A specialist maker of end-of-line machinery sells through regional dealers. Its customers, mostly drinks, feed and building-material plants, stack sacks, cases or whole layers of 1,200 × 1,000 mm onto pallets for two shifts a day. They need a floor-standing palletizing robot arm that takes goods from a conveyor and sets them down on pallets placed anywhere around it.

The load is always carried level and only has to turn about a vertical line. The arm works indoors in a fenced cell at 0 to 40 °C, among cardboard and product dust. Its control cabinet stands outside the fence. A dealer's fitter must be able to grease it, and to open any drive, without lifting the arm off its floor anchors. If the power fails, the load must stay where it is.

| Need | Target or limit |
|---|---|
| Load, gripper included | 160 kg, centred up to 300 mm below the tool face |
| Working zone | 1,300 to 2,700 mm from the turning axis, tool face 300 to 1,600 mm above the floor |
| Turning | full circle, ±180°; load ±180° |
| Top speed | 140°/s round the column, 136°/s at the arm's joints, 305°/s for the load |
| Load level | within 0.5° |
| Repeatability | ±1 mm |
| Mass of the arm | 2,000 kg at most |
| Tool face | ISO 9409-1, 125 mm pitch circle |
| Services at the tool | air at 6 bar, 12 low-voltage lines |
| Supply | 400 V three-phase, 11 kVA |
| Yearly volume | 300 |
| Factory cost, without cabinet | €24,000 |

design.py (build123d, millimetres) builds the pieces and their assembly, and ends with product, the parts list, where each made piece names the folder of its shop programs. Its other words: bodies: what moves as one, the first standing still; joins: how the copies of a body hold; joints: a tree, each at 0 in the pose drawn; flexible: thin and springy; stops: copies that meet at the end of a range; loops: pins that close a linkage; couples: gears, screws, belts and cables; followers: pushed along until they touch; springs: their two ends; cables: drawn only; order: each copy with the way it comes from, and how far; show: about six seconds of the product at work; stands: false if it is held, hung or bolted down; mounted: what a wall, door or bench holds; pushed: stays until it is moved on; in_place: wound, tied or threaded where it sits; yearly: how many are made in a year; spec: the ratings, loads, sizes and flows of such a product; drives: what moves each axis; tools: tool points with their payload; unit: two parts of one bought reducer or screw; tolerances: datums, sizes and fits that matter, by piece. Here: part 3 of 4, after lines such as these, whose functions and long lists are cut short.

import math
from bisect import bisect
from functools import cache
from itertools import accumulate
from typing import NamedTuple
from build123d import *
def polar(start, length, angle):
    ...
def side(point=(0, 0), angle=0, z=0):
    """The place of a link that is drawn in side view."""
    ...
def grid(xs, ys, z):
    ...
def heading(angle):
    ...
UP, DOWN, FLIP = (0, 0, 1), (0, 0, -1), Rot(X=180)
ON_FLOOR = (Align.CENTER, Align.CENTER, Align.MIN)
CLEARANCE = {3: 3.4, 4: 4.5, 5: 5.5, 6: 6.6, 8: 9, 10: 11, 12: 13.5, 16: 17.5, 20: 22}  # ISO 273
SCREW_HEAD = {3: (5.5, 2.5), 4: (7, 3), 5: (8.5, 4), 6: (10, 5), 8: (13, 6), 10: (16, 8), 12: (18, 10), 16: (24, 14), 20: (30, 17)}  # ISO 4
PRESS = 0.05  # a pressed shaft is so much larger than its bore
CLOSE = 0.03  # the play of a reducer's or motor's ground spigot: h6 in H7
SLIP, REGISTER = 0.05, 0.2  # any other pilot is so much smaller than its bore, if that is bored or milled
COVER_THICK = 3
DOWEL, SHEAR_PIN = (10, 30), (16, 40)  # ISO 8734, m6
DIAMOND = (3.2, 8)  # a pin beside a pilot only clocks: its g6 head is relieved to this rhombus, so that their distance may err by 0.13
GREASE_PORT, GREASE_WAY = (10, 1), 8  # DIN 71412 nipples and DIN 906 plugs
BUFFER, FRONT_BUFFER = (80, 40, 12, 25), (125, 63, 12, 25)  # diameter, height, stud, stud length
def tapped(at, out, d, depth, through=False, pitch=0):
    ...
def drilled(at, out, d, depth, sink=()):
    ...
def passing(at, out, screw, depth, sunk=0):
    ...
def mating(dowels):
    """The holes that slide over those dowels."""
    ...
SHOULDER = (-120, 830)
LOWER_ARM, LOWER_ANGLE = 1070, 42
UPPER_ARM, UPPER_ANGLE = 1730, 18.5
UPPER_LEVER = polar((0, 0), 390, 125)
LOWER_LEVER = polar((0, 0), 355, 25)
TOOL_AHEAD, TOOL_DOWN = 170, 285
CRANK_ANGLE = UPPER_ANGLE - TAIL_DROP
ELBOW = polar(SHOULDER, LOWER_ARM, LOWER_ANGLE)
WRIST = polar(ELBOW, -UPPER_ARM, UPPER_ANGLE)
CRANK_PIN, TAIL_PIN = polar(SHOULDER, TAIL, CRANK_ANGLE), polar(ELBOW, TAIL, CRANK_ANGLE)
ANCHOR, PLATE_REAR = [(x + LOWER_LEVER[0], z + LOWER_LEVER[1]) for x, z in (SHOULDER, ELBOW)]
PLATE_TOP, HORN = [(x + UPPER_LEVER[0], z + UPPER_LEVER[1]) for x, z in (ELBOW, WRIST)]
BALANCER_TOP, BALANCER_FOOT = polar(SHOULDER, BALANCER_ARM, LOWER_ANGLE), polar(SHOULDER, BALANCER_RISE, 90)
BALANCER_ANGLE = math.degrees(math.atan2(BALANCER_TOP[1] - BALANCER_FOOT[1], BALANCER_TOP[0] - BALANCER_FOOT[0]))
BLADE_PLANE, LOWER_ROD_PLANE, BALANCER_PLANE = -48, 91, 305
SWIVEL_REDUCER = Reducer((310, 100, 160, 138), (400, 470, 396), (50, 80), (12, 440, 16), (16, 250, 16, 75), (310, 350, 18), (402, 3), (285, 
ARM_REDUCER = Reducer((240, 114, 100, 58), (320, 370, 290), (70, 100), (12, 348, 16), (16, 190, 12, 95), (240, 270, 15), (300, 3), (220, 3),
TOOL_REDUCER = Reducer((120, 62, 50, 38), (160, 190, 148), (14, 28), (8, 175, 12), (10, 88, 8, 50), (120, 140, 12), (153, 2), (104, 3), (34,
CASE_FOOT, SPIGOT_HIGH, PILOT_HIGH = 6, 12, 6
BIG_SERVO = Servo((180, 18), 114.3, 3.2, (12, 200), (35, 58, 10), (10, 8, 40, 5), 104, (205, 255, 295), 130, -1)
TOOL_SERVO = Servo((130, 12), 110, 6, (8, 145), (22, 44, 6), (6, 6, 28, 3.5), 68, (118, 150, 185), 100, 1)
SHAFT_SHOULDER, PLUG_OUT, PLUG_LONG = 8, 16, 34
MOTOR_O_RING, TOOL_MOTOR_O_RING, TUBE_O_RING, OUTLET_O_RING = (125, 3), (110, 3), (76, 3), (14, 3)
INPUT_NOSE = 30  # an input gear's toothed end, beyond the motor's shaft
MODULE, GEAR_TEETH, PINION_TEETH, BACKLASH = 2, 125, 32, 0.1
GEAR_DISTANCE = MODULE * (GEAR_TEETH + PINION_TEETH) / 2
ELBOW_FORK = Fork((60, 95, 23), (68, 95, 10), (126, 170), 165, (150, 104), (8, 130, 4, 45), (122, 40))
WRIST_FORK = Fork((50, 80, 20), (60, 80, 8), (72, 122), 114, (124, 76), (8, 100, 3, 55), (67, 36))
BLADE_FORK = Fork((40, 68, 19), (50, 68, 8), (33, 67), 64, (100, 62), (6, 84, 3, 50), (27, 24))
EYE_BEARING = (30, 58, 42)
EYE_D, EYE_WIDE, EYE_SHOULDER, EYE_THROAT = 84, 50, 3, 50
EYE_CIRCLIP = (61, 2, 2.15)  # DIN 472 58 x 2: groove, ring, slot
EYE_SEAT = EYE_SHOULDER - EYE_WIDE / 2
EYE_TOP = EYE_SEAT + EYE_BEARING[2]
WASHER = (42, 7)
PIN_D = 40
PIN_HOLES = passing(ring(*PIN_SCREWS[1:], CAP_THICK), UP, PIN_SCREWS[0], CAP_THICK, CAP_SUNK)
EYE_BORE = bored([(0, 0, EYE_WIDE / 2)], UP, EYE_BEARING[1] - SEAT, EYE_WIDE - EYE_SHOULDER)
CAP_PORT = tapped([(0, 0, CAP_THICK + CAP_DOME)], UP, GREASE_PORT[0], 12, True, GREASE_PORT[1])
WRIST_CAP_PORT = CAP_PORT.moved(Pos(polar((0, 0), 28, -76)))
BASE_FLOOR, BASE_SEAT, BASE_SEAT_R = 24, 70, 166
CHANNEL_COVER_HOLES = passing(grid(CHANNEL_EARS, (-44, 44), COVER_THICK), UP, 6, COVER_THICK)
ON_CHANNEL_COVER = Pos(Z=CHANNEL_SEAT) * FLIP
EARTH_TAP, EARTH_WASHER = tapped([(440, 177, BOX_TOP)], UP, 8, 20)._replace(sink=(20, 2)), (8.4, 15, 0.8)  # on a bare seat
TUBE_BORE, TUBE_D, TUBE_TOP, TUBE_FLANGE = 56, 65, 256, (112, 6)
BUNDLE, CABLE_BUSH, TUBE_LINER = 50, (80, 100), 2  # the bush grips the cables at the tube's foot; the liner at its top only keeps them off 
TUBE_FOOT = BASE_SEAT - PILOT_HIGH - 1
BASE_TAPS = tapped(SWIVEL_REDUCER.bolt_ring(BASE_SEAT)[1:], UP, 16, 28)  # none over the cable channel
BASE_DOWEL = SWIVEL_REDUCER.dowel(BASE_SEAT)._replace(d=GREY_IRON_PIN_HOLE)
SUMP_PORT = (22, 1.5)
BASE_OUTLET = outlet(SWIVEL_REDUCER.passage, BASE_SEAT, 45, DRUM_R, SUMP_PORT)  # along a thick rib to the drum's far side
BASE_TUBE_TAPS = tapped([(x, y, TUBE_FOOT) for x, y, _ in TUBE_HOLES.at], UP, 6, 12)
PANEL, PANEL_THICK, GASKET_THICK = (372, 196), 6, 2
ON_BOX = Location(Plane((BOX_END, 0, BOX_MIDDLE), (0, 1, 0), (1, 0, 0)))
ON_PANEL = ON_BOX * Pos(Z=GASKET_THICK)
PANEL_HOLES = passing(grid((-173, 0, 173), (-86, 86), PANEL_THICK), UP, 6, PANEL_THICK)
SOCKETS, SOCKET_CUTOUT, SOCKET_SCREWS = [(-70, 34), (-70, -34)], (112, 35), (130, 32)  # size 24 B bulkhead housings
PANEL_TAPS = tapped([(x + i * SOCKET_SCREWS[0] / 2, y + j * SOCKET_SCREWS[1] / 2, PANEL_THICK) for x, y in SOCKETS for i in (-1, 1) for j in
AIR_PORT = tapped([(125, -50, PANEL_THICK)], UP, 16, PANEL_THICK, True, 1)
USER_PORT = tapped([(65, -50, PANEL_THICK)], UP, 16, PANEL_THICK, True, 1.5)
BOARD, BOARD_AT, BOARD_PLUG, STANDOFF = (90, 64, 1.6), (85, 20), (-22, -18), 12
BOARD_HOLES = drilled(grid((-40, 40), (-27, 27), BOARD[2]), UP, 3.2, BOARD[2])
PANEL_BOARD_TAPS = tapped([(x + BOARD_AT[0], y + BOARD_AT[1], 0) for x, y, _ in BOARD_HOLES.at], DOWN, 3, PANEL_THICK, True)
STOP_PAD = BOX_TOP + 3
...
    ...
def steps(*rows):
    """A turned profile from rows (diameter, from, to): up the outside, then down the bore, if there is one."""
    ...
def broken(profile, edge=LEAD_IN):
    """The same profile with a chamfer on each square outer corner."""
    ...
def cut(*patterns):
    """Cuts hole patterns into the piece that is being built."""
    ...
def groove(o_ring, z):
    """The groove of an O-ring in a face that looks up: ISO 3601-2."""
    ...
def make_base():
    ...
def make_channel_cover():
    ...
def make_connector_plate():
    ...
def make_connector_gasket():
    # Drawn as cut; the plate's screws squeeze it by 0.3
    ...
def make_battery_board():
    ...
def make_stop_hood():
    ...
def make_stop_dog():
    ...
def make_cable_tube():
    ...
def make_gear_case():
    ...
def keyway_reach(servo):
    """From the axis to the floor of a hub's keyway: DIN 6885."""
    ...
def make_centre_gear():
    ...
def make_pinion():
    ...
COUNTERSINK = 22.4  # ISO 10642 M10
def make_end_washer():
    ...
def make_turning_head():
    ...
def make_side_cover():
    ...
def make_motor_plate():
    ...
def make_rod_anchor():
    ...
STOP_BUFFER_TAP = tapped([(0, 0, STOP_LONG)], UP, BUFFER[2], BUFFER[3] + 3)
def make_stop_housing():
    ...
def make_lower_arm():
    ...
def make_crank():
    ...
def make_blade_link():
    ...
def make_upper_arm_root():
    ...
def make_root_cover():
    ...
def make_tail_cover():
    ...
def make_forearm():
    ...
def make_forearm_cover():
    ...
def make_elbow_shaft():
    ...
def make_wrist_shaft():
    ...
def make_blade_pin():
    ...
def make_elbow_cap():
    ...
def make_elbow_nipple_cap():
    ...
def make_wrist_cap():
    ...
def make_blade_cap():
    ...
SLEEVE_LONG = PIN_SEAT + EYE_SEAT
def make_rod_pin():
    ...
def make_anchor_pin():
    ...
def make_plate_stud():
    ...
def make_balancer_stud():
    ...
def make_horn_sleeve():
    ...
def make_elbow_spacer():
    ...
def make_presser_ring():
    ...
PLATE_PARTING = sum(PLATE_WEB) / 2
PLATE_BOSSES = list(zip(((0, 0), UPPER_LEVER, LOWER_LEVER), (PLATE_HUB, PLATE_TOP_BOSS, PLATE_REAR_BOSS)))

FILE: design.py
def plate_skin(stock=0):
    with BuildPart() as skin:
        add(slab(outline(PLATE_OUTLINE), *PLATE_WEB, 4, PLATE_PARTING))
        add(slab(outline(PLATE_RIB), PLATE_PARTING, PLATE_WEB[1] + 4, 2))
        add([slab(disc(centre, radius), low - stock, high + stock, parting=PLATE_PARTING) for centre, (radius, low, high) in PLATE_BOSSES])
        add([Pos(x, y) * turned([(0, PLATE_WEB[0]), (r + 1, PLATE_WEB[0]), (r, PLATE_PARTING), (r + 1, PLATE_WEB[1]), (0, PLATE_WEB[1])]) for x, y, r in PLATE_WINDOWS], mode=Mode.SUBTRACT)
    return skin.part


def make_elbow_plate():
    with BuildPart() as plate:
        add(plate_skin())
        add(prism(disc((0, 0), PLATE_THROAT / 2), *PLATE_HUB[1:]), mode=Mode.SUBTRACT)
        add(prism(disc(LOWER_LEVER, PLATE_REAR_BOSS[0] + 1), PLATE_REAR_BOSS[2], PIN_SEAT), mode=Mode.SUBTRACT)
        cut(PLATE_SEAT, PRESSER_TAPS, PLATE_PIN_BORE, TOP_PIN_TAPS, PLATE_STUD_BORE, STUD_TAPS)
    return plate.part


def bore_eye(x=0):
    """The seat of an eye's bearing, with its shoulder and circlip groove."""
    cut(EYE_BORE.moved(Pos(x, 0)))
    add(Pos(x, 0) * turned(steps((EYE_THROAT, -EYE_WIDE, EYE_TOP), (EYE_CIRCLIP[0], EYE_TOP, EYE_TOP + EYE_CIRCLIP[2]))), mode=Mode.SUBTRACT)


def eye_outline(long, deep, ends=1):
    """One eye on a shank, or two on a bar."""
    with BuildSketch() as sketch:
        Rectangle(long, deep, align=(Align.MIN, Align.CENTER))
        with Locations(*[(k * long, 0) for k in range(ends)]):
            Circle(EYE_D / 2)
        fillet([v for v in sketch.vertices() if 0 < v.X < long - 1 and abs(v.Y) > 1], 16)
    return sketch.sketch


def make_lower_rod():
    with BuildPart() as rod:
        extrude(eye_outline(LOWER_ARM, LOWER_ROD_BAR, 2), EYE_WIDE / 2, both=True)
        with Locations(*[(LOWER_ARM / 2, 0, j * EYE_WIDE / 2) for j in (-1, 1)]):
            Box(LOWER_ARM - 2 * LOWER_ROD_NECK, EYE_D, EYE_WIDE - LOWER_ROD_BAR, mode=Mode.SUBTRACT)
        bore_eye()
        bore_eye(LOWER_ARM)
        cut(LOWER_ROD_TOOLING)
    return rod.part


def make_upper_rod():
    return turned(broken(steps((ROD_D, 0, ROD_LONG)), 1))


def screwed_eye(size, thread):
    with BuildPart() as eye:
        extrude(eye_outline(*size), EYE_WIDE / 2, both=True)
        cut(thread)
        bore_eye()
    return eye.part


def make_rod_eye():
    return screwed_eye(ROD_EYE, ROD_EYE_TAP)


def make_horn_eye():
    return screwed_eye(ROD_EYE, HORN_EYE_TAP)


# ---- Wrist
@cache
def wrist_body():
    half = [(-200, WRIST_HALF), (HORN_NECK[0], WRIST_HALF, 14), (HORN_NECK[1], HORN_HALF, 24), (400, HORN_HALF)]
    with BuildPart() as body:
        add(slab(outline(WRIST_OUTLINE), -WRIST_HALF - 10, WRIST_HALF + 10))
        add(Plane.YZ * prism(outline([*half, *[(y, -z, *r) for y, z, *r in half[::-1]]]), -400, 100), mode=Mode.INTERSECT)
        sides = [face for face in body.faces() if abs(face.normal_at().Z) > 0.3]
        fillet([e for e in rim_of(sides) if e.center().Y > WRIST_UNDER + 1], 8)
    return body.part


def wrist_skin(stock=0):
    with BuildPart() as skin:
        add(wrist_body())
        split(bisect_by=Plane.ZX.offset(WRIST_UNDER - stock))
        add(slab(disc((0, 0), WRIST_BOSS_R + 2), -WRIST_FORK.cheek[1] - stock, WRIST_FORK.cheek[1] + stock))
        add(slab(disc(UPPER_LEVER, HORN_BOSS_R + 1), -PIN_SEAT - stock, PIN_SEAT + stock))
        add([port.places()[0] * turned(steps((port.d + 8, -5, 0))) for port in (WRIST_AIR_PORT, WRIST_USER_PORT)])
    return skin.part


def wrist_room(stock=0):
    inner, front = WRIST_HALF - WRIST_WALL, WRIST_OUTLINE[0][0] + WRIST_WALL
    with BuildPart() as room:
        add(prism(outline([(front, WRIST_FLOOR, 4), (100, WRIST_FLOOR), (100, WRIST_ROOF), (front, WRIST_ROOF)]), -inner, inner, 3))
        add([prism(disc((0, 0), WRIST_BOSS_R - 3), *sorted((j * WRIST_FORK.cheek[0], j * WRIST_HALF)), 3) for j in (-1, 1)], mode=Mode.SUBTRACT)
        add([prism(outline(WRIST_RIB), *sorted((j * WRIST_RIB_FACE, j * WRIST_HALF)), 3) for j in (-1, 1)], mode=Mode.SUBTRACT)
        add(ON_TOOL_AXIS * prism(disc((0, 0), WRIST_PAD_R), WRIST_UNDER, WRIST_MOTOR_SEAT + stock), mode=Mode.SUBTRACT)
        add(prism(oblong(*ROOF_POCKET, 12), -HORN_HALF, HORN_HALF, 10))
        add(prism(outline([(-300, HORN_SLOT[1]), (-100, HORN_SLOT[1]), (-100, 400), (-300, 400)]), -HORN_SLOT[0], HORN_SLOT[0], 5))
    return room.part


def make_wrist_housing():
    with BuildPart() as housing:
        add(wrist_skin())
        add(wrist_room(), mode=Mode.SUBTRACT)
        cut(WRIST_SPIGOT, WRIST_MOTOR_PILOT, WRIST_CASE_TAPS, WRIST_MOTOR_TAPS, WRIST_COVER_TAPS, *WRIST_DUCTS, *WRIST_PORTS)
        add(ON_TOOL_AXIS * turned(steps((WRIST_REBATE[0], WRIST_MOTOR_SEAT - WRIST_REBATE[1], WRIST_MOTOR_SEAT))), mode=Mode.SUBTRACT)
        cut(*WRIST_FORK.bores((0, 0, 0)), *WRIST_FORK.taps((0, 0, 0)), HORN_BORE, TOP_PIN_TAPS, WRIST_AIR_PORT, WRIST_USER_PORT, WRIST_CLAMP_TAP)
    return housing.part


def wrist_cover_profile():
    (d, _, thick, bevel), (room, deep) = WRIST_COVER, WRIST_COVER_ROOM
    return broken([(d / 2 - bevel, 0), (d / 2, bevel), (d / 2, thick), (room / 2, thick), (room / 2, thick - deep), (WRIST_COVER_BORE / 2, thick - deep), (WRIST_COVER_BORE / 2, 0)])


def make_wrist_cover():
    with BuildPart() as part:
        add(turned(wrist_cover_profile()))
        Box(WRIST_COVER[1], WRIST_COVER[1], 3 * WRIST_COVER[2], mode=Mode.INTERSECT)
        cut(WRIST_COVER_HOLES, SEAL_RING_TAPS, WRIST_COVER_PORT)
    return part.part


SEAL_CARRIER = broken(steps((SEAL_RING[0], 0, SEAL_RING[1]), (WRIST_COVER_BORE - SLIP, SEAL_RING[1], SEAL_RING[1] + 4), (TOOL_REDUCER.seal[1], SEAL_RING[1] + 4, 4), (TOOL_REDUCER.seal[0] + 6, 4, 0)))
OUTPUT_HUB = broken(steps((FLANGE_BORE - SLIP, -PILOT_HIGH, 0), (HUB_D, 0, HUB_HIGH - HUB_NECK), (TOOL_REDUCER.seal[0], HUB_HIGH - HUB_NECK, HUB_HIGH),
                          (TOOL_REDUCER.carrier[2], HUB_HIGH, HUB_HIGH - PILOT_HIGH - 1), (0, HUB_HIGH - PILOT_HIGH - 1, -PILOT_HIGH)))
TOOL_FLANGE = broken(steps((FLANGE_D - 4, 0), (FLANGE_D, 2, FLANGE_THICK), (FLANGE_BORE, FLANGE_THICK, 0)))


def make_seal_carrier():
    with BuildPart() as part:
        add(turned(SEAL_CARRIER))
        cut(SEAL_RING_HOLES, CARRIER_MARK)
    return part.part


def make_output_hub():
    with BuildPart() as hub:
        add(turned(OUTPUT_HUB))
        cut(*HUB_TAPS, *HUB_DOWELS, *HUB_OUTLET, HUB_MARK)
        add(turned(groove(TOOL_REDUCER.face_ring, HUB_HIGH)), mode=Mode.SUBTRACT)
    return hub.part


def make_tool_flange():
    with BuildPart() as flange:
        add(turned(TOOL_FLANGE))
        cut(FLANGE_TAPS, FLANGE_PINS, FLANGE_HOLES, FLANGE_DOWEL)
    return flange.part


# ---- Balancer
BALANCER_CAP = broken(steps((BARREL_CAP[0], BARREL_CAP[1], BARREL[0]), (BARREL_BORE - 0.4, BARREL[0], BARREL[0] + 4)), 2)
BALANCER_FLANGE = broken(steps((BARREL_FLANGE_D, *BARREL_FLANGE), (BARREL_BORE + 0.6, BARREL_FLANGE[1], BARREL[1]), (BARREL_D + 1, BARREL[1], BARREL_FLANGE[0])))
INNER_SEAT, COVER_NOSE = SPRING_SEAT - SPRING_STEP, SPRING_SEAT - 2 * SPRING_STEP
BALANCER_COVER = broken(steps((INNER_SPIGOT, COVER_NOSE, INNER_SEAT), (OUTER_SPIGOT, INNER_SEAT, SPRING_SEAT), (BARREL_BORE + 0.4, SPRING_SEAT, BARREL_FLANGE[1]),
                              (BARREL_FLANGE_D, BARREL_FLANGE[1], BARREL_COVER), (GUIDE_SHANK, BARREL_COVER, SPRING_SEAT), (COVER_RECESS, SPRING_SEAT, COVER_NOSE)))
GUIDE_TUBE = broken(steps((GUIDE_D, GUIDE_TOP, SPRING_SEAT), (GUIDE_SHANK + PRESS, SPRING_SEAT, BARREL_COVER), (BUSH[1], BARREL_COVER, GUIDE_TOP)))
PISTON = broken(steps((BARREL_BORE - 1.5, -PISTON_THICK, 0), (OUTER_SPIGOT, 0, SPRING_STEP), (INNER_SPIGOT, SPRING_STEP, 2 * SPRING_STEP),
                      (ROD_D + 1, 2 * SPRING_STEP, 0), (PULL_THREAD[0] + 0.2, 0, -PISTON_THICK)))
PISTON_GROOVE = (-(PISTON_THICK + PISTON_RING[1]) / 2, -(PISTON_THICK - PISTON_RING[1]) / 2)
PULL_ROD_PROFILE = broken(steps((PULL_THREAD[0], -PULL_STUBS[0], 0), (PULL_ROD_D, 0, PULL_ROD), (PULL_THREAD[0], PULL_ROD, PULL_ROD + PULL_STUBS[1])))
THREAD_RELIEF = (21, 4)  # DIN 76


def make_balancer_lug():
    with BuildPart() as lug:
        extrude(outline(BALANCER_LUG), EYE_WIDE / 2, both=True)
        bore_eye()
    return lug.part


def make_balancer_cap():
    return turned(BALANCER_CAP)


def make_balancer_barrel():
    with BuildPart() as barrel:
        add(turned(tube(BARREL_BORE, BARREL_D, *BARREL)))
        cut(BARREL_VENT)
    return barrel.part


def make_balancer_flange():
    with BuildPart() as flange:
        add(turned(BALANCER_FLANGE))
        cut(BARREL_TAPS)
    return flange.part


def make_balancer_cover():
    with BuildPart() as part:
        add(turned(BALANCER_COVER))
        cut(BARREL_COVER_HOLES, COVER_VENT)
    return part.part


def make_guide_tube():
    return turned(GUIDE_TUBE)


def make_piston():
    with BuildPart() as piston:
        add(turned(PISTON))
        add(turned(tube(PISTON_RING[0], BARREL_D, *PISTON_GROOVE)), mode=Mode.SUBTRACT)
    return piston.part


def make_pull_rod():
    with BuildPart() as rod:
        add(turned(PULL_ROD_PROFILE))
        add(turned(tube(THREAD_RELIEF[0], ROD_D, PULL_ROD, PULL_ROD + THREAD_RELIEF[1])), mode=Mode.SUBTRACT)
    return rod.part


def make_pull_rod_eye():
    return screwed_eye(PULL_EYE, PULL_EYE_TAP)


def coil(wire, outside, coils, free, fitted):
    return turned(tube(outside - 2 * wire, outside, 0, fitted))


def make_outer_spring():
    return coil(*OUTER_SPRING)


def make_inner_spring():
    return coil(*INNER_SPRING)


# ---- Bought parts
def hexagon(across, low, high):
    with BuildSketch() as sketch:
        RegularPolygon(across / 2, 6, major_radius=False)
    return prism(sketch.sketch, low, high)


def keyed(profile, key, deep):
    """A round body with a hexagon socket in its top."""
    top = max(corner[1] for corner in profile)
    with BuildPart() as part:
        add(turned(profile))
        add(hexagon(key, top - deep, top), mode=Mode.SUBTRACT)
    return part.part


def shank(d, length):
    return [(0, -length), (0.42 * d, -length), (d / 2, 0.08 * d - length)]


@cache
def screw(d, length):
    head, key = SCREW_HEAD[d]
    return keyed([*shank(d, length), (d / 2, 0), (head / 2, 0), (head / 2, 0.9 * d), (head / 2 - 0.1 * d, d), (0, d)], key, 0.55 * d)


@cache
def button_screw(d, length):
    return keyed([*shank(d, length), (d / 2, 0), (0.875 * d, 0), (0.8 * d, 0.22 * d), (0.42 * d, 0.55 * d), (0, 0.55 * d)], 0.62 * d, 0.35 * d)


@cache
def end_screw():
    return keyed([*shank(10, 25), (5, 5 - COUNTERSINK / 2), (COUNTERSINK / 2, 0), (0, 0)], 6, 4.4)


@cache
def set_screw():
    return keyed([*shank(8, SET_SCREW_LONG), (4, 0), (0, 0)], 4, 4)


@cache
def drain_plug(d, long, key):
    return keyed([*shank(d, long), (d / 2, 0), (0, 0)], key, long / 2)


@cache
def grease_nipple():
    with BuildPart() as nipple:
        add(turned([*shank(GREASE_PORT[0], 5.5), (5, 1), (3, 3), (2.4, 4.4), (2.4, 5.8), (3.25, 6.8), (3.25, 7.9), (1.6, 10.5), (0, 10.5)]))
        add(hexagon(11, 0, 3))
    return nipple.part


@cache
def dowel(d, long):
    return turned(broken(steps((d + 0.01, -long / 2, long / 2)), 1))


@cache
def diamond_pin():
    """Its two lands look along y."""
    (narrow, wide), (d, long) = DIAMOND, DOWEL
    with BuildPart() as part:
        add(dowel(d, long))
        with BuildSketch(mode=Mode.PRIVATE) as head:
            Circle((d - 0.01) / 2)
            Polygon((narrow, 0), (0, wide), (-narrow, 0), (0, -wide), mode=Mode.INTERSECT)
        with BuildSketch():
            Circle(d)
            add(head.sketch, mode=Mode.SUBTRACT)
        extrude(amount=long, mode=Mode.SUBTRACT)
    return part.part


@cache
def nut(d, across, high):
    with BuildPart() as part:
        add(hexagon(across, 0, high))
        Cylinder(d / 2, high, align=ON_FLOOR, mode=Mode.SUBTRACT)
    return part.part


@cache
def eye_bolt():
    with BuildPart() as bolt:
        add(turned([*shank(24, 36), (12, 0), (25, 0), (25, 8), (6, 18), (0, 18)]))
        with Locations(Location((0, 0, 46), (90, 0, 0))):
            Torus(35, 10)
    return bolt.part


@cache
def buffer(d, high, stud, long):
    return turned(broken(steps((stud, -long, 0), (d, 0, high)), 1))


@cache
def o_ring(bore, cord):
    with BuildPart() as part:
        with Locations((0, 0, -0.27 * cord)):
            Torus((bore + cord) / 2, cord / 2)
    return part.part


@cache
def lip_seal(track, outside, wide):
    r, rim = track / 2, outside / 2 + 0.15
    return turned([(r + 2, 0), (rim - 0.6, 0), (rim, 0.8), (rim, wide), (rim - 2.5, wide), (rim - 2.5, 2.5), (r + 3.5, 2.5), (r + 3.5, wide - 0.5), (r + 1.8, wide - 0.5), (r, 0.72 * wide)])


def ball_ring(bore, outside, wide, span, play, mode):
    with BuildPart() as part:
        add(turned(broken(tube(*[bore + share * (outside - bore) for share in span], 0, wide), 0.5)))
        with Locations((0, 0, wide / 2)):
            Torus((bore + outside) / 4, 0.16 * (outside - bore) + play, mode=mode)
    return part.part


@cache
def ball_outer(*sizes):
    return ball_ring(*sizes, (0.76, 1), 0.05, Mode.SUBTRACT)


@cache
def ball_inner(*sizes):
    """With its row of balls."""
    return ball_ring(*sizes, (0, 0.24), 0, Mode.ADD)


@cache
def roller_ring(outer):
    """A ring of a crossed roller bearing; the inner one with its rollers."""
    bore, outside, wide = PLATE_BEARING
    middle = (bore + outside) / 4 + 0.05 * outer
    race = [(middle, 0), (middle, wide / 2 - 4), (middle + 4, wide / 2), (middle, wide / 2 + 4), (middle, wide)]
    return turned(broken([(outside / 2, 0), (outside / 2, wide), *race[::-1]] if outer else [(bore / 2, wide), (bore / 2, 0), *race], 0.5))


def spherical_ring(outer):
    """A ring of a spherical roller bearing; the inner one with its rollers."""
    bore, outside, wide = HUB_BEARING
    with BuildPart() as part:
        add(turned(broken(tube(bore, outside, 0, wide), 0.5)))
        with Locations((0, 0, wide / 2)):
            Sphere(0.46 * outside + 0.05 * outer, mode=Mode.SUBTRACT if outer else Mode.INTERSECT)
    return part.part


@cache
def taper_cup(bore, outside, wide):
    deep = (outside - bore) / 2
    return turned(broken([(outside / 2 - 0.42 * deep, 0), (outside / 2, 0), (outside / 2, 0.76 * wide), (outside / 2 - 0.16 * deep, 0.76 * wide)]))


@cache
def taper_cone(bore, outside, wide):
    r, deep = bore / 2, (outside - bore) / 2
    return turned(broken([(r, 0.2), (r + 0.58 * deep, 0.2), (r + 0.84 * deep - 0.05, 0.76 * wide), (r + 0.5 * deep, 0.85 * wide), (r + 0.5 * deep, wide), (r, wide)]))


def eye_raceway(play):
    wide = EYE_BEARING[2]
    return [(r + play, z) for r, z in ((22, 0), (22, 3), (25.5, 4), (22.5, wide / 2), (25.5, wide - 4), (22, wide - 3), (22, wide))]


@cache
def eye_cup():
    return turned([(EYE_BEARING[1] / 2, 0), (EYE_BEARING[1] / 2, EYE_BEARING[2]), *eye_raceway(0.1)[::-1]])


@cache
def eye_cones():
    return turned([(EYE_BEARING[0] / 2, EYE_BEARING[2]), (EYE_BEARING[0] / 2, 0), *eye_raceway(0)])


@cache
def circlip():
    outer = EYE_CIRCLIP[0] / 2
    with BuildPart() as clip:
        with BuildSketch():
            Circle(outer)
            with Locations((0, -1)):
                Circle(outer - 4.2, mode=Mode.SUBTRACT)
            with Locations((-7.5, 4.9 - outer), (7.5, 4.9 - outer)):
                Circle(3.3)
                Circle(1.25, mode=Mode.SUBTRACT)
            Rectangle(8, 2 * outer, align=(Align.CENTER, Align.MAX), mode=Mode.SUBTRACT)
        extrude(amount=EYE_CIRCLIP[1])
    return clip.part

@cache
def reducer_case(unit):
    (body, flange, spigot), (low, high), lip = unit.case, unit.flange, CASE_FOOT + unit.seal[2]
    with BuildPart() as case:
        add(turned(broken(steps((body - CLOSE, CASE_FOOT, low), (flange, low, high), (spigot - CLOSE, high, high + SPIGOT_HIGH), (unit.carrier[0] + 0.1, high + SPIGOT_HIGH, lip), (unit.seal[1], lip, CASE_FOOT)))))
        add(turned(groove(unit.o_ring, high)), mode=Mode.SUBTRACT)
        add([turned(tube(unit.carrier[0], unit.carrier[0] + 16.1, z - 0.05, z + 6.05)) for z in main_bearings(unit)], mode=Mode.SUBTRACT)
        cut(SWIVEL_CASE_TAPS if unit is SWIVEL_REDUCER else passing(unit.case_ring(high), UP, unit.case_screws[0], high - low))
    return case.part


def main_bearings(unit):
    return (CASE_FOOT + unit.seal[2] + 2, unit.flange[1] + 3)


SWIVEL_CASE_TAPS = tapped(SWIVEL_REDUCER.case_ring(SWIVEL_REDUCER.flange[1]), UP, 12, SWIVEL_REDUCER.flange[1] - SWIVEL_REDUCER.flange[0], True)
SLEEVE_TOP, SLEEVE_BEARING = GEAR_LEVEL - BASE_SEAT, (56, 68)
SLEEVE_TAPS = tapped([(x, y, SLEEVE_TOP) for x, y, _ in GEAR_HOLES.at], UP, 8, 20)


@cache
def reducer_carrier(unit):
    (d, high, pilot, bore), (bolt, _, _, grip) = unit.carrier, unit.bolts
    hollow = unit is SWIVEL_REDUCER
    with BuildPart() as carrier:
        add(turned(broken(steps((pilot - CLOSE, -PILOT_HIGH, 0), (d, 0, high)))))
        add([turned(tube(d - 2, d + 16, z, z + 6)) for z in main_bearings(unit)])
        add(turned(steps((bore, -PILOT_HIGH if hollow else 8, high))), mode=Mode.SUBTRACT)
        if hollow:
            add(turned(tube(bore - 2, bore + 12.1, SLEEVE_BEARING[0] - 0.05, SLEEVE_BEARING[1] + 0.05)), mode=Mode.SUBTRACT)
        cut(passing(unit.bolt_ring(high), UP, bolt, high, high - grip), mating(unit.dowel(0)), drilled([(*polar((0, 0), *unit.passage), 0)], DOWN, GREASE_WAY, high))
    return carrier.part


def input_sleeve():
    with BuildPart() as sleeve:
        add(turned(broken(steps((SWIVEL_REDUCER.carrier[3] - 0.1, 50, SLEEVE_TOP), (GEAR_PILOT, SLEEVE_TOP, SLEEVE_TOP - 5), (GEAR_BORE, SLEEVE_TOP - 5, 50)))))
        add(turned(tube(GEAR_PILOT, SWIVEL_REDUCER.carrier[3] + 12, *SLEEVE_BEARING)))
        cut(SLEEVE_TAPS)
    return sleeve.part


@cache
def input_gear(unit, servo):
    d, long, thread = servo.shaft
    end = -long - INPUT_NOSE
    with BuildPart() as gear:
        add(turned(broken(steps((unit.carrier[3] - 2, end, -SHAFT_SHOULDER), (d, -SHAFT_SHOULDER, -long - 2), (CLEARANCE[thread], -long - 2, end)))))
        with Locations((0, 0, -long)):
            Box(keyway_reach(servo), servo.key[0], long, align=(Align.MIN, Align.CENTER, Align.MIN), mode=Mode.SUBTRACT)
    return gear.part


def servo_plug(servo, which):
    """An angled plug on its socket."""
    x, y, z = servo.plugs()[which]
    with BuildPart() as plug:
        add(Plane.YZ * prism(disc((0, z), 14), x - PLUG_OUT - 4, x + 13, 3))
        add(Plane.ZX * prism(disc((z, x), 10), *sorted((0, y))))
    return plug.part


@cache
def servo_stator(servo):
    (square, thick), (shaft, _, _), end = servo.flange, servo.shaft, servo.ends[0]
    corner = servo.screws[1] - SCREW_HEAD[servo.screws[0]][0] - 6
    with BuildPart() as stator:
        extrude(oblong((0, 0), (square, square), 16), thick)
        with BuildSketch():
            Rectangle(square - 2, square - 2)
            Rectangle(corner, corner, rotation=45, mode=Mode.INTERSECT)
        extrude(amount=end)
        add(turned(broken(steps((servo.pilot - CLOSE, -servo.pilot_high, 2)))))
        add(servo_plug(servo, 0))
        add(turned(steps((shaft + 8.1, -servo.pilot_high, 24), (servo.rotor + 1.6, 24, end - 16), (shaft + 0.1, end - 16, end))), mode=Mode.SUBTRACT)
        cut(passing(servo.screw_ring(thick), UP, servo.screws[0], thick))
    return stator.part


def shaft_thread(servo):
    return tapped([(0, 0, -servo.shaft[1])], DOWN, servo.shaft[2], 22)


def key_place(servo):
    return Location(Plane((servo.shaft[0] / 2 - servo.key[3], 0, -(servo.shaft[1] + SHAFT_SHOULDER) / 2), (0, 0, 1), (1, 0, 0)))


@cache
def key(servo):
    wide, high, long, _ = servo.key
    with BuildPart() as part:
        with BuildSketch():
            SlotOverall(long, wide)
        extrude(amount=high)
    return part.part


@cache
def servo_rotor(servo):
    (d, long, _), end = servo.shaft, servo.ends[0]
    with BuildPart() as rotor:
        add(turned(broken(steps((d, -long, -SHAFT_SHOULDER), (d + 8, -SHAFT_SHOULDER, 24.1), (servo.rotor, 24.1, end - 16.1), (d, end - 16.1, servo.ends[2] - 16)))))
        add(key_place(servo) * key(servo), mode=Mode.SUBTRACT)
        cut(shaft_thread(servo))
    return rotor.part


@cache
def servo_brake(servo):
    return turned(broken(tube(servo.shaft[0] + 1, servo.flange[0] - 12, *servo.ends[:2]), 3))


@cache
def servo_encoder(servo):
    _, low, high = servo.ends
    with BuildPart() as encoder:
        add(turned([(0, low), (servo.encoder / 2, low), (servo.encoder / 2, high, 5), (0, high)]))
        add(servo_plug(servo, 1))
        add(turned(steps((servo.shaft[0] + 1, low, high - 15))), mode=Mode.SUBTRACT)
    return encoder.part


SOCKET_BACK = 22


@cache
def socket():
    with BuildPart() as part:
        extrude(oblong((0, 0), (140, 43), 4), 5)
        extrude(oblong((0, 0), (118, 41), 4), 29)
        extrude(oblong((0, 0), (SOCKET_CUTOUT[0] - 2, SOCKET_CUTOUT[1] - 2), 3), -SOCKET_BACK)
        add(prism(oblong((0, 0), (108, 33), 3), 14, 29), mode=Mode.SUBTRACT)
        cut(passing(grid(*[(-s / 2, s / 2) for s in SOCKET_SCREWS], 5), UP, 4, 5))
    return part.part


AIR_FITTING_BACK = 20


@cache
def air_fitting():
    with BuildPart() as part:
        add(turned(steps((AIR_PORT.d, -AIR_FITTING_BACK, 1), (14, 1, 18))))
        add(hexagon(19, 0, 8))
        Cylinder(3, 60, mode=Mode.SUBTRACT)
    return part.part


USER_SOCKET_BACK = 19


@cache
def user_socket():
    with BuildPart() as part:
        add(turned(steps((9, -USER_SOCKET_BACK, -15), (USER_PORT.d, -15, 1))))
        add(hexagon(19, 0, 4))
        add(turned(tube(8.4, 12, -5, 4)), mode=Mode.SUBTRACT)
    return part.part


@cache
def harness_clamp(bore, high):
    with BuildPart() as part:
        add(turned(steps((CLAMP_STUD[0], -CLAMP_STUD[1], 7))))
        add(hexagon(13, 6, high - bore / 2 - 1))
        add(Pos(Z=high) * Rot(Y=90) * turned(broken(tube(bore, bore + 8, -10, 10))))
    return part.part


STANDOFF_TAP = tapped([(0, 0, STANDOFF)], UP, 3, 7)


@cache
def standoff():
    with BuildPart() as part:
        add(hexagon(5.5, 0, STANDOFF))
        add(turned(steps((3, -6, 1))))
        cut(STANDOFF_TAP)
    return part.part


@cache
def bush():
    return turned(broken(tube(BUSH[0], BUSH[1] + PRESS, 0, BUSH[2]), 0.5))


@cache
def flat_ring(bore, outside, thick):
    return turned(tube(bore, outside, 0, thick))


@cache
def grommet():
    hole, (bore, lip) = 2 * CABLE_HOLE_R, GROMMET
    return turned(broken(steps((hole + 2 * lip, -HEAD_WALL - lip, -HEAD_WALL), (hole, -HEAD_WALL, 0), (hole + 2 * lip, 0, lip), (bore, lip, -HEAD_WALL - lip))))


@cache
def cable_bush():
    return turned(tube(BUNDLE, TUBE_BORE + 0.3, *CABLE_BUSH))


def tube_liner():
    return turned(broken(steps((TUBE_BORE + PRESS, -15, 0), (TUBE_D - 1, 0, 4), (TUBE_BORE - 2 * TUBE_LINER, 4, -15)), 2))


def guide_ring():
    with BuildPart() as part:
        add(turned(tube(PISTON_RING[0], PISTON_RING[0] + 2 * PISTON_RING[2], PISTON_GROOVE[0] + 0.1, PISTON_GROOVE[1] - 0.1)))
        Box(BARREL_D, 3, 2 * PISTON_THICK, align=(Align.MIN, Align.CENTER, Align.CENTER), mode=Mode.SUBTRACT)
    return part.part


# ---- Where things lie
ON_LOWER_ARM, ON_CRANK, ON_UPPER_ARM, ON_WRIST = side(SHOULDER, LOWER_ANGLE), side(SHOULDER, CRANK_ANGLE), side(ELBOW, UPPER_ANGLE), side(WRIST)
ON_BLADE = side(CRANK_PIN, LOWER_ANGLE, BLADE_PLANE)
ON_UPPER_ROD = side(HORN, UPPER_ANGLE) * Rot(Y=90)
ON_BALANCER = side(BALANCER_TOP, BALANCER_ANGLE, BALANCER_PLANE) * Rot(Y=-90)
ON_PISTON = ON_BALANCER * Pos(Z=PISTON_AT)
ON_TOOL = ON_WRIST * ON_TOOL_AXIS
ON_SWIVEL_REDUCER, ON_TOOL_REDUCER = Pos(Z=BASE_SEAT), ON_TOOL * Pos(Z=TOOL_OUTPUT)
ON_WRIST_COVER, ON_SEAL_CARRIER, ON_FLANGE = [ON_TOOL * Pos(Z=z) for z in (WRIST_COVER_LEVEL, WRIST_COVER_LEVEL - SEAL_RING[1], -TOOL_DOWN)]
ON_MOTOR_PLATES = [place * Pos(Z=ARM_REDUCER.flange[1]) for place in ON_CHEEKS]
ON_MOTORS = [ON_SWIVEL_MOTOR, *[place * Pos(Z=MOTOR_PLATE_HIGH) * Rot(Z=-90) for place in ON_MOTOR_PLATES]]
ON_PINION = Pos(GEAR_DISTANCE, 0, PINION_FOOT) * Rot(Z=180 / PINION_TEETH)
ON_ROTORS = [ON_PINION * Pos(Z=MOTOR_SEAT - PINION_FOOT), *ON_MOTORS[1:]]
ON_TOOL_MOTOR = ON_TOOL * Pos(Z=WRIST_MOTOR_SEAT) * Rot(Z=-90)
ON_BOARD = ON_PANEL * Pos(*BOARD_AT, -STANDOFF) * FLIP
ELBOW_ENDS = [ON_LOWER_ARM * end for end in ELBOW_FORK.sides(ARM_ELBOW, 0)]
WRIST_ENDS = [ON_WRIST * end for end in WRIST_FORK.sides((0, 0, 0), 0)]
BLADE_ENDS = [link * end for link, centre in ((ON_CRANK, CRANK_FORK), (ON_UPPER_ARM, ROOT_TAIL)) for end in BLADE_FORK.sides(centre, 0)]
EYES = [side(ANCHOR, z=LOWER_ROD_PLANE), side(PLATE_REAR, z=LOWER_ROD_PLANE), side(PLATE_TOP), side(BALANCER_TOP, z=BALANCER_PLANE), side(BALANCER_FOOT, z=BALANCER_PLANE), side(HORN)]
UNDER_EYE, OVER_EYE = Pos(Z=EYE_SEAT) * FLIP, Pos(Z=EYE_TOP)
WASHERS = [*[eye * end for eye, end in zip(EYES, (UNDER_EYE, OVER_EYE, UNDER_EYE, OVER_EYE, OVER_EYE))], ON_PINION * FLIP]
ON_HOOD, ON_OUTPUT_HUB = Pos(Z=STOP_PAD), ON_FLANGE * Pos(Z=FLANGE_THICK)
ON_PRESSER, ON_PLATE_STUD = side(ELBOW, z=PLATE_HUB[2]), side(PLATE_REAR, z=PLATE_REAR_BOSS[2]) * FLIP


def mouths(*pairs):
    """The places of holes, from pairs of a piece's place and a pattern in it."""
    return [place * mouth for place, holes in pairs for mouth in holes.places()]


def clocked(place, hole, way):
    """The place of a hole, with its x turned that way."""
    return place * Location(Plane(hole.at[0], way, hole.out))


FILL_PORTS = mouths((Pos(), CASE_PORT), *[(place, MOTOR_PLATE_PORT) for place in ON_MOTOR_PLATES], (ON_WRIST, WRIST_PORTS[0]))
DRAIN_PORTS = mouths((ON_LOWER_ARM, ARM_OUTLET[2]), (ON_CRANK, CRANK_OUTLET[2]), (ON_OUTPUT_HUB, HUB_OUTLET[2]), (ON_WRIST_COVER, WRIST_COVER_PORT), (ON_WRIST, WRIST_PORTS[1]))
CAP_PORTS = mouths(*[(end * Pos(Z=fork.cheek[1]), port) for fork, ends, port in ((BLADE_FORK, BLADE_ENDS, CAP_PORT), (WRIST_FORK, WRIST_ENDS, WRIST_CAP_PORT), (ELBOW_FORK, ELBOW_ENDS[1:], CAP_PORT)) for end in ends])
AIR_PORTS, USER_PORTS = mouths((ON_PANEL, AIR_PORT), (ON_WRIST, WRIST_AIR_PORT)), mouths((ON_PANEL, USER_PORT), (ON_WRIST, WRIST_USER_PORT))
DOWELS = mouths((ON_UPPER_ARM, ROOT_DOWELS))
DIAMOND_PINS = [clocked(place, hole, (*hole.at[0][:2], 0))
                for place, hole in (*[(ON_OUTPUT_HUB, hole) for hole in HUB_DOWELS], (Pos(), BASE_DOWEL), (Pos(), CASE_DOWEL), (ON_LOWER_ARM, ARM_DOWEL), (ON_CRANK, CRANK_DOWEL))]
ARM_BUFFERS = mouths(*[(ON_CRANK, tap) for tap in CRANK_BUFFER_TAPS], *[(ON_LOWER_ARM, tap) for tap in ELBOW_BUFFER_TAPS], (ON_STOP, STOP_BUFFER_TAP))
STUD_LOCKS = [place * lock.places(SET_SCREW_LONG - lock.depth - (PIN_D - STUD_GROOVE[0]) / 2)[0] for place, lock in ((ON_LOWER_ARM, ARM_STUD_LOCK), (Pos(), HEAD_STUD_LOCK))]
CLAMPS = [clocked(*row) for row in ((ON_LOWER_ARM, ARM_CLAMP_TAPS[0], heading(20)), (ON_LOWER_ARM, ARM_CLAMP_TAPS[1], heading(0)), (ON_UPPER_ARM, ROOT_CLAMP_TAP, heading(180)),
                                        (ON_UPPER_ARM, FOREARM_CLAMP_TAP, heading(230)), (ON_WRIST, WRIST_CLAMP_TAP, heading(90)))]


def cap_seats(fork, ends):
    return [end * Pos(Z=fork.cheek[1]) * seat for end in ends for seat in fork.cap_holes().seats()]


if __name__ == "__main__":
    motor_plate, blade_pin, blade_cap, wrist_cap, plug = make_motor_plate(), make_blade_pin(), make_blade_cap(), make_wrist_cap(), drain_plug(GREASE_PORT[0], 8, 5)
    root_cover, elbow_spacer, rod_pin, balancer_stud, end_washer = make_root_cover(), make_elbow_spacer(), make_rod_pin(), make_balancer_stud(), make_end_washer()
    assembly = Compound(children=[
        Pos() * make_base(),  # Base-1
        ON_CHANNEL_COVER * make_channel_cover(),  # Channel cover-1
        *[ON_CHANNEL_COVER * p * button_screw(6, 12) for p in CHANNEL_COVER_HOLES.seats()],  # Channel cover screw
        EARTH_TAP.seats()[0] * flat_ring(*EARTH_WASHER),  # Earth washer-1
        EARTH_TAP.seats()[0] * Pos(Z=EARTH_WASHER[2]) * screw(8, 16),  # Earth screw-1
        Pos(Z=BASE_SEAT) * o_ring(*SWIVEL_REDUCER.face_ring),  # Base O-ring-1
        Pos(Z=TUBE_FOOT) * o_ring(*TUBE_O_RING),  # Tube O-ring-1
        Pos(Z=TUBE_FOOT) * make_cable_tube(),  # Cable tube-1
        *[p * screw(6, 16) for p in BASE_TUBE_TAPS.places(TUBE_FLANGE[1])],  # Tube screw
        Pos() * cable_bush(),  # Cable bush-1
        Pos(Z=TUBE_TOP) * tube_liner(),  # Tube liner-1
        BASE_OUTLET[2].places(-1)[0] * drain_plug(SUMP_PORT[0], 10, 10),  # Sump plug-1
        ON_BOX * make_connector_gasket(),  # Connector gasket-1
        ON_PANEL * make_connector_plate(),  # Connector plate-1
        *[ON_PANEL * p * screw(6, 16) for p in PANEL_HOLES.seats()],  # Connector plate screw
        ON_PANEL * Pos(*SOCKETS[0], PANEL_THICK) * socket(),  # Power socket-1
        ON_PANEL * Pos(*SOCKETS[1], PANEL_THICK) * socket(),  # Signal socket-1
        *[ON_PANEL * p * screw(4, 12) for p in PANEL_TAPS.places(5)],  # Socket screw
        *[p * air_fitting() for p in AIR_PORTS],  # Air fitting
        *[p * user_socket() for p in USER_PORTS],  # User socket
        *[ON_PANEL * p * standoff() for p in PANEL_BOARD_TAPS.places()],  # Standoff
        ON_BOARD * make_battery_board(),  # Battery board-1
        *[ON_BOARD * p * screw(3, 6) for p in BOARD_HOLES.seats()],  # Board screw
        Pos(DOG_PIVOT, 0, STOP_PAD + 0.1) * make_stop_dog(),  # Stop dog-1
        BASE_PIN_SEAT.places(DOG_PIN[1] / 2 - DOG_PIN_SUNK)[0] * dowel(*DOG_PIN),  # Dog pin-1
        *[p * dowel(*SHEAR_PIN) for p in mouths((Pos(), BASE_HOOD_DOWELS), (ON_STOP, STOP_DOWEL), (Pos(), BRACKET_DOWELS))],  # Shear pin
        *[ON_HOOD * tap.places()[0] * buffer(*BUFFER) for tap in HOOD_BUFFER_TAPS],  # Dog buffer
        ON_HOOD * make_stop_hood(),  # Stop hood-1
        *[ON_HOOD * p * screw(8, 20) for p in HOOD_HOLES.seats()],  # Hood screw
        ON_SWIVEL_REDUCER * reducer_carrier(SWIVEL_REDUCER),  # Swivel reducer carrier-1
        ON_SWIVEL_REDUCER * reducer_case(SWIVEL_REDUCER),  # Swivel reducer case-1
        ON_SWIVEL_REDUCER * input_sleeve(),  # Swivel reducer input-1
        ON_SWIVEL_REDUCER * Pos(Z=CASE_FOOT) * lip_seal(*SWIVEL_REDUCER.seal),  # Swivel seal-1
        Pos(Z=CASE_SEAT) * o_ring(*SWIVEL_REDUCER.o_ring),  # Swivel O-ring-1
        *[p * screw(16, 100) for p in BASE_TAPS.places(SWIVEL_REDUCER.bolts[3])],  # Base bolt
        *[p * screw(12, 110) for p in CASE_HOLES.seats()],  # Swivel case screw
        Pos(Z=GEAR_LEVEL) * make_centre_gear(),  # Centre gear-1
        *[Pos(Z=GEAR_LEVEL) * p * screw(8, 30) for p in GEAR_HOLES.seats()],  # Gear screw
        Pos(Z=CASE_BOSS[1]) * ball_inner(*GEAR_BEARING),  # Gear bearing inner ring-1
        Pos(Z=CASE_BOSS[1]) * ball_outer(*GEAR_BEARING),  # Gear bearing outer ring-1
        Pos() * make_gear_case(),  # Gear case-1
        Pos(Z=MOTOR_SEAT - 1) * FLIP * lip_seal(*TUBE_SEAL),  # Tube seal-1
        ON_PINION * make_pinion(),  # Pinion-1
        Pos() * make_turning_head(),  # Turning head-1
        *[p * screw(20, 45) for p in HEAD_RIM_HOLES.seats()],  # Rim screw
        clocked(Pos(), CASE_CLAMP_TAP, heading(-90)) * harness_clamp(*TRUNK_CLAMP),  # Trunk clamp-1
        *[p * harness_clamp(*CLAMP) for p in CLAMPS],  # Harness clamp
        *[Pos(x, y, z) * Rot(Z=90 - math.copysign(20, (x - SHOULDER[0]) * y)) * eye_bolt() for x, y, z in EYE_TAPS.at],  # Eye bolt
        *[p * grommet() for p in ON_GROMMETS],  # Cable grommet
        ON_SIDE_COVER * make_side_cover(),  # Side cover-1
        *[ON_SIDE_COVER * p * button_screw(6, 12) for p in SIDE_COVER_HOLES.seats()],  # Side cover screw
        *[p * servo_stator(BIG_SERVO) for p in ON_MOTORS],  # Motor stator
        *[p * servo_rotor(BIG_SERVO) for p in ON_ROTORS],  # Motor rotor
        *[p * servo_brake(BIG_SERVO) for p in ON_MOTORS],  # Motor brake
        *[p * servo_encoder(BIG_SERVO) for p in ON_MOTORS],  # Motor encoder
        *[p * key_place(BIG_SERVO) * key(BIG_SERVO) for p in ON_ROTORS],  # Motor key
        *[p * o_ring(*MOTOR_O_RING) for p in ON_MOTORS],  # Motor O-ring
        *[p * Pos(at) * screw(12, 35) for p in ON_MOTORS for at in BIG_SERVO.screw_ring(BIG_SERVO.flange[1])],  # Motor screw
        *[p * reducer_case(ARM_REDUCER) for p in ON_CHEEKS],  # Arm reducer case
        *[p * Rot(Z=a) * reducer_carrier(ARM_REDUCER) for p, a in zip(ON_CHEEKS, (LOWER_ANGLE, -CRANK_ANGLE))],  # Arm reducer carrier
        *[p * input_gear(ARM_REDUCER, BIG_SERVO) for p in ON_MOTORS[1:]],  # Arm reducer input
        *[p * Pos(Z=-BIG_SERVO.shaft[1] - INPUT_NOSE) * FLIP * screw(10, 45) for p in ON_MOTORS[1:]],  # Input gear screw
        *[p * Pos(Z=CASE_FOOT) * lip_seal(*ARM_REDUCER.seal) for p in ON_CHEEKS],  # Arm reducer seal
        *[p * o_ring(*ARM_REDUCER.face_ring) for p in ON_CHEEKS],  # Arm hub O-ring
        *[p * o_ring(*OUTLET_O_RING) for p in mouths((ON_LOWER_ARM, ARM_OUTLET[0]), (ON_CRANK, CRANK_OUTLET[0]))],  # Outlet O-ring
        *[p * o_ring(*ARM_REDUCER.o_ring) for p in ON_MOTOR_PLATES],  # Arm reducer O-ring
        *[link * p * screw(16, 120) for link, taps in ((ON_LOWER_ARM, ARM_TAPS), (ON_CRANK, CRANK_TAPS)) for p in taps.places(ARM_REDUCER.bolts[3])],  # Carrier bolt
        *[p * motor_plate for p in ON_MOTOR_PLATES],  # Motor plate
        *[p * seat * screw(12, 70) for p in ON_MOTOR_PLATES for seat in MOTOR_PLATE_HOLES.seats()],  # Arm case screw
        *[p * grease_nipple() for p in FILL_PORTS],  # Fill nipple
        *[p * plug for p in DRAIN_PORTS],  # Drain plug
        side(ANCHOR) * make_rod_anchor(),  # Rod anchor-1
        *[p * screw(16, 80) for p in BRACKET_HOLES.seats()],  # Anchor screw
        *[p * dowel(*DOWEL) for p in DOWELS],  # Dowel
        *[p * diamond_pin() for p in DIAMOND_PINS],  # Diamond pin
        ON_STOP * make_stop_housing(),  # Stop housing-1
        *[ON_STOP * p * screw(12, 70) for p in STOP_HOLES.seats()],  # Stop screw
        *[p * buffer(*BUFFER) for p in ARM_BUFFERS],  # Arm buffer
        FRONT_BUFFER_TAP.places()[0] * buffer(*FRONT_BUFFER),  # Front buffer-1
        ON_LOWER_ARM * make_lower_arm(),  # Lower arm-1
        ON_CRANK * make_crank(),  # Crank-1
        ON_CRANK * Pos(Z=HUB_BOSS_FACE) * spherical_ring(outer=False),  # Hub bearing inner ring-1
        ON_CRANK * Pos(Z=HUB_BOSS_FACE) * spherical_ring(outer=True),  # Hub bearing outer ring-1
        ON_BLADE * make_blade_link(),  # Blade link-1
        *[ON_BLADE * p * button_screw(10, 16) for p in BLADE_TAPS.places()],  # Blanking screw
        *[p * blade_pin for p in BLADE_ENDS[::2]],  # Blade pin
        *[p * BLADE_FORK.seal_place() * lip_seal(*BLADE_FORK.seal) for p in BLADE_ENDS],  # Blade seal
        *[p * Pos(Z=BLADE_FORK.back) * FLIP * taper_cone(*BLADE_FORK.bearing) for p in BLADE_ENDS],  # Blade bearing inner ring
        *[p * Pos(Z=BLADE_FORK.back) * FLIP * taper_cup(*BLADE_FORK.bearing) for p in BLADE_ENDS],  # Blade bearing outer ring
        *[p * Pos(Z=BLADE_FORK.back) * flat_ring(*BLADE_FORK.shim()) for p in BLADE_ENDS],  # Blade shim
        *[p * Pos(Z=BLADE_FORK.cheek[1]) * blade_cap for p in BLADE_ENDS],  # Blade cap
        *[p * screw(6, 16) for p in cap_seats(BLADE_FORK, BLADE_ENDS)],  # Blade cap screw
        *[p * grease_nipple() for p in CAP_PORTS],  # Cap nipple
        ON_UPPER_ARM * make_upper_arm_root(),  # Upper arm root-1
        *[ON_UPPER_ARM * p * root_cover for p in ON_FRONT_COVERS],  # Root cover
        ON_UPPER_ARM * ON_TAIL_COVER * make_tail_cover(),  # Tail cover-1
        ON_UPPER_ARM * make_forearm(),  # Forearm-1

        *[ON_UPPER_ARM * p * screw(16, 50) for p in FOREARM_HOLES.seats()],  # Forearm screw
        ON_UPPER_ARM * ON_FOREARM_COVER * make_forearm_cover(),  # Forearm cover-1
        *[ON_UPPER_ARM * p * button_screw(6, 12) for taps in (*ROOT_COVER_TAPS, FOREARM_COVER_TAPS) for p in taps.places(COVER_THICK)],  # Arm cover screw
        ON_UPPER_ARM * ROOT_CLIP_TAP.places()[0] * button_screw(6, 12),  # Clip screw-1
        ON_UPPER_ARM * make_elbow_shaft(),  # Elbow shaft-1
        *[p * ELBOW_FORK.seal_place() * lip_seal(*ELBOW_FORK.seal) for p in ELBOW_ENDS],  # Elbow seal
        *[p * Pos(Z=ELBOW_FORK.back) * FLIP * taper_cone(*ELBOW_FORK.bearing) for p in ELBOW_ENDS],  # Elbow bearing inner ring
        *[p * Pos(Z=ELBOW_FORK.back) * FLIP * taper_cup(*ELBOW_FORK.bearing) for p in ELBOW_ENDS],  # Elbow bearing outer ring
        *[p * Pos(Z=ELBOW_FORK.back) * flat_ring(*ELBOW_FORK.shim()) for p in ELBOW_ENDS],  # Elbow shim
        ELBOW_ENDS[0] * Pos(Z=ELBOW_FORK.cheek[1]) * make_elbow_cap(),  # Elbow cap-1
        ELBOW_ENDS[1] * Pos(Z=ELBOW_FORK.cheek[1]) * make_elbow_nipple_cap(),  # Elbow nipple cap-1
        *[p * screw(8, 25) for p in cap_seats(ELBOW_FORK, ELBOW_ENDS)],  # Elbow cap screw
        side(ELBOW) * make_elbow_plate(),  # Elbow plate-1
        *[side(ELBOW, z=PLATE_STACK[0] + k * PLATE_BEARING[2]) * roller_ring(outer=False) for k in (0, 1)],  # Plate bearing inner ring
        *[side(ELBOW, z=PLATE_STACK[0] + k * PLATE_BEARING[2]) * roller_ring(outer=True) for k in (0, 1)],  # Plate bearing outer ring
        ON_PRESSER * make_presser_ring(),  # Presser ring-1
        *[ON_PRESSER * p * screw(5, 16) for p in PRESSER_HOLES.seats()],  # Presser screw
        *[side(ELBOW, z=z) * turn * elbow_spacer for z, turn in zip(PLATE_STACK, (FLIP, Pos()))],  # Elbow spacer
        ON_PLATE_STUD * make_plate_stud(),  # Plate stud-1
        *[ON_PLATE_STUD * p * screw(6, 16) for p in STUD_HOLES.seats()],  # Stud screw
        side(ANCHOR, LOWER_ANGLE, LOWER_ROD_PLANE) * make_lower_rod(),  # Lower rod-1
        side(ANCHOR, z=ANCHOR_FACES[1]) * make_anchor_pin(),  # Anchor pin-1
        ON_UPPER_ROD * Pos(Z=ROD_EYE[0] - ROD_IN) * make_upper_rod(),  # Upper rod-1
        side(PLATE_TOP, UPPER_ANGLE + 180) * make_rod_eye(),  # Rod eye-1
        side(HORN, UPPER_ANGLE) * make_horn_eye(),  # Horn eye-1
        ON_UPPER_ROD * Pos(Z=UPPER_ARM - ROD_EYE[0] - ROD_NUT[1]) * nut(ROD_D, *ROD_NUT),  # Rod lock nut-1
        ON_UPPER_ROD * Pos(Z=ROD_EYE[0]) * nut(ROD_D, *ROD_NUT),  # Horn lock nut-1
        *[side(at, z=PIN_SEAT) * rod_pin for at in (PLATE_TOP, HORN)],  # Rod pin
        *[side(at, z=z) * p * screw(6, 16) for at, z in ((ANCHOR, ANCHOR_FACES[1]), (PLATE_TOP, PIN_SEAT), (HORN, PIN_SEAT)) for p in PIN_HOLES.seats()],  # Pin screw
        EYES[5] * UNDER_EYE * make_horn_sleeve(),  # Horn sleeve-1
        EYES[5] * UNDER_EYE * Pos(Z=SLEEVE_LONG - 11) * screw(10, 45),  # Sleeve screw-1
        *[p * Pos(Z=EYE_SEAT) * eye_cones() for p in EYES],  # Eye bearing inner ring
        *[p * Pos(Z=EYE_SEAT) * eye_cup() for p in EYES],  # Eye bearing outer ring
        *[p * OVER_EYE * circlip() for p in EYES],  # Eye circlip
        *[p * end_washer for p in WASHERS],  # End washer
        *[p * Pos(Z=WASHER[1]) * end_screw() for p in WASHERS],  # End screw
        ON_WRIST * make_wrist_housing(),  # Wrist housing-1
        ON_WRIST * make_wrist_shaft(),  # Wrist shaft-1
        *[p * WRIST_FORK.seal_place() * lip_seal(*WRIST_FORK.seal) for p in WRIST_ENDS],  # Wrist seal
        *[p * Pos(Z=WRIST_FORK.back) * FLIP * taper_cone(*WRIST_FORK.bearing) for p in WRIST_ENDS],  # Wrist bearing inner ring
        *[p * Pos(Z=WRIST_FORK.back) * FLIP * taper_cup(*WRIST_FORK.bearing) for p in WRIST_ENDS],  # Wrist bearing outer ring
        *[p * Pos(Z=WRIST_FORK.back) * flat_ring(*WRIST_FORK.shim()) for p in WRIST_ENDS],  # Wrist shim
        *[p * Pos(Z=WRIST_FORK.cheek[1]) * wrist_cap for p in WRIST_ENDS],  # Wrist cap
        *[p * screw(8, 25) for p in cap_seats(WRIST_FORK, WRIST_ENDS)],  # Wrist cap screw
        ON_TOOL_MOTOR * servo_stator(TOOL_SERVO),  # Tool motor stator-1
        ON_TOOL_MOTOR * servo_rotor(TOOL_SERVO),  # Tool motor rotor-1
        ON_TOOL_MOTOR * servo_brake(TOOL_SERVO),  # Tool motor brake-1
        ON_TOOL_MOTOR * servo_encoder(TOOL_SERVO),  # Tool motor encoder-1
        ON_TOOL_MOTOR * key_place(TOOL_SERVO) * key(TOOL_SERVO),  # Tool motor key-1
        *[ON_WRIST * p * screw(8, 30) for p in WRIST_MOTOR_TAPS.places(TOOL_SERVO.flange[1])],  # Tool motor screw
        ON_TOOL_REDUCER * reducer_case(TOOL_REDUCER),  # Tool reducer case-1
        ON_TOOL_REDUCER * reducer_carrier(TOOL_REDUCER),  # Tool reducer carrier-1
        ON_TOOL_MOTOR * input_gear(TOOL_REDUCER, TOOL_SERVO),  # Tool reducer input-1
        ON_TOOL_MOTOR * Pos(Z=-TOOL_SERVO.shaft[1] - INPUT_NOSE) * FLIP * screw(6, 45),  # Tool input screw-1
        ON_TOOL * Pos(Z=WRIST_UNDER) * o_ring(*TOOL_REDUCER.o_ring),  # Tool reducer O-ring-1
        ON_TOOL_MOTOR * o_ring(*TOOL_MOTOR_O_RING),  # Tool motor O-ring-1
        ON_TOOL_REDUCER * o_ring(*TOOL_REDUCER.face_ring),  # Output hub O-ring-1
        *[p * lip_seal(*TOOL_REDUCER.seal) for p in (ON_TOOL_REDUCER * Pos(Z=CASE_FOOT), ON_SEAL_CARRIER * Pos(Z=4))],  # Tool seal
        *[ON_WRIST * p * screw(8, 35) for p in WRIST_CASE_TAPS.places(TOOL_REDUCER.flange[1] - TOOL_REDUCER.flange[0])],  # Tool case screw
        *[ON_TOOL_REDUCER * Pos(at) * screw(10, 65) for at in TOOL_REDUCER.bolt_ring(TOOL_REDUCER.bolts[3])],  # Hub bolt
        ON_WRIST_COVER * make_wrist_cover(),  # Wrist cover-1
        *[ON_WRIST_COVER * p * screw(8, 40) for p in WRIST_COVER_HOLES.seats()],  # Wrist cover screw
        ON_SEAL_CARRIER * make_seal_carrier(),  # Seal carrier-1
        *[ON_SEAL_CARRIER * p * screw(6, 25) for p in SEAL_RING_HOLES.seats()],  # Seal carrier screw
        ON_OUTPUT_HUB * make_output_hub(),  # Output hub-1
        ON_FLANGE * make_tool_flange(),  # Tool flange-1
        *[ON_FLANGE * p * screw(10, 25) for p in FLANGE_HOLES.seats()],  # Tool flange screw
        *[side(at, z=STUD_SEAT) * FLIP * balancer_stud for at in (BALANCER_TOP, BALANCER_FOOT)],  # Balancer stud
        *[p * set_screw() for p in STUD_LOCKS],  # Stud set screw
        side(BALANCER_TOP, BALANCER_ANGLE, BALANCER_PLANE) * make_balancer_lug(),  # Balancer lug-1
        ON_BALANCER * make_balancer_cap(),  # Balancer cap-1
        ON_BALANCER * make_balancer_barrel(),  # Balancer barrel-1
        ON_BALANCER * make_balancer_flange(),  # Balancer flange-1
        ON_BALANCER * make_balancer_cover(),  # Balancer cover-1
        *[ON_BALANCER * p * screw(10, 35) for p in BARREL_COVER_HOLES.seats()],  # Balancer screw
        ON_BALANCER * make_guide_tube(),  # Guide tube-1
        *[ON_BALANCER * Pos(Z=z) * bush() for z in (GUIDE_TOP + 1, BARREL_COVER - BUSH[2] - 1)],  # Guide bush
        ON_PISTON * make_piston(),  # Piston-1
        ON_PISTON * guide_ring(),  # Guide ring-1
        ON_PISTON * Pos(Z=-PISTON_THICK) * FLIP * nut(PULL_THREAD[0], 36, 24),  # Piston nut-1
        ON_PISTON * make_pull_rod(),  # Pull rod-1
        side(BALANCER_FOOT, BALANCER_ANGLE, BALANCER_PLANE) * make_pull_rod_eye(),  # Pull rod eye-1
        ON_PISTON * make_outer_spring(),  # Outer spring-1
        ON_PISTON * Pos(Z=SPRING_STEP) * make_inner_spring(),  # Inner spring-1
    ])


# ---- The product
PAINT, BASE_PAINT = "#d9d8d1 paint", "#95969c paint"
IRON, DUCTILE, CAST_ALUMINIUM, ALUMINIUM = "cast iron", "ductile iron", "aluminium A356", "aluminium 6061-T6"
MILD, STRUCTURAL, C45, ALLOY, GEAR_STEEL = "mild steel S235", "structural steel S355", "steel C45", "alloy steel 42CrMo4", "case-hardening steel 16MnCr5"
NEAR, FAR, FRONT, REAR = (0, -1, 0), (0, 1, 0), (-1, 0, 0), (1, 0, 0)
BIG_MOTOR = "AC servo motor 5.5 kW 400 V, 35 N m rated, 4000 rpm, with 24 V brake 60 N m, thermal protector and absolute encoder"
SMALL_MOTOR = "AC servo motor 1.3 kW 400 V, 8.3 N m rated, 4500 rpm, with 24 V brake 12 N m, thermal protector and absolute encoder"
SWIVEL_UNIT = "hollow cycloidal reducer size 320, 35.61 to 1, 3136 N m, with main bearings"
ARM_UNIT = "cycloidal reducer size 450, 171 to 1, 4410 N m, with main bearings"
TOOL_UNIT = "cycloidal reducer size 40, 81 to 1, 412 N m, with main bearings"


def at(place, *point):
    return list((place * Pos(*point)).position)


def toward(angle):
    x, z = polar((0, 0), 1, angle)
    return (x, 0, z)


def one(*names, n=1):
    return [f"{name}-{n}" for name in names]
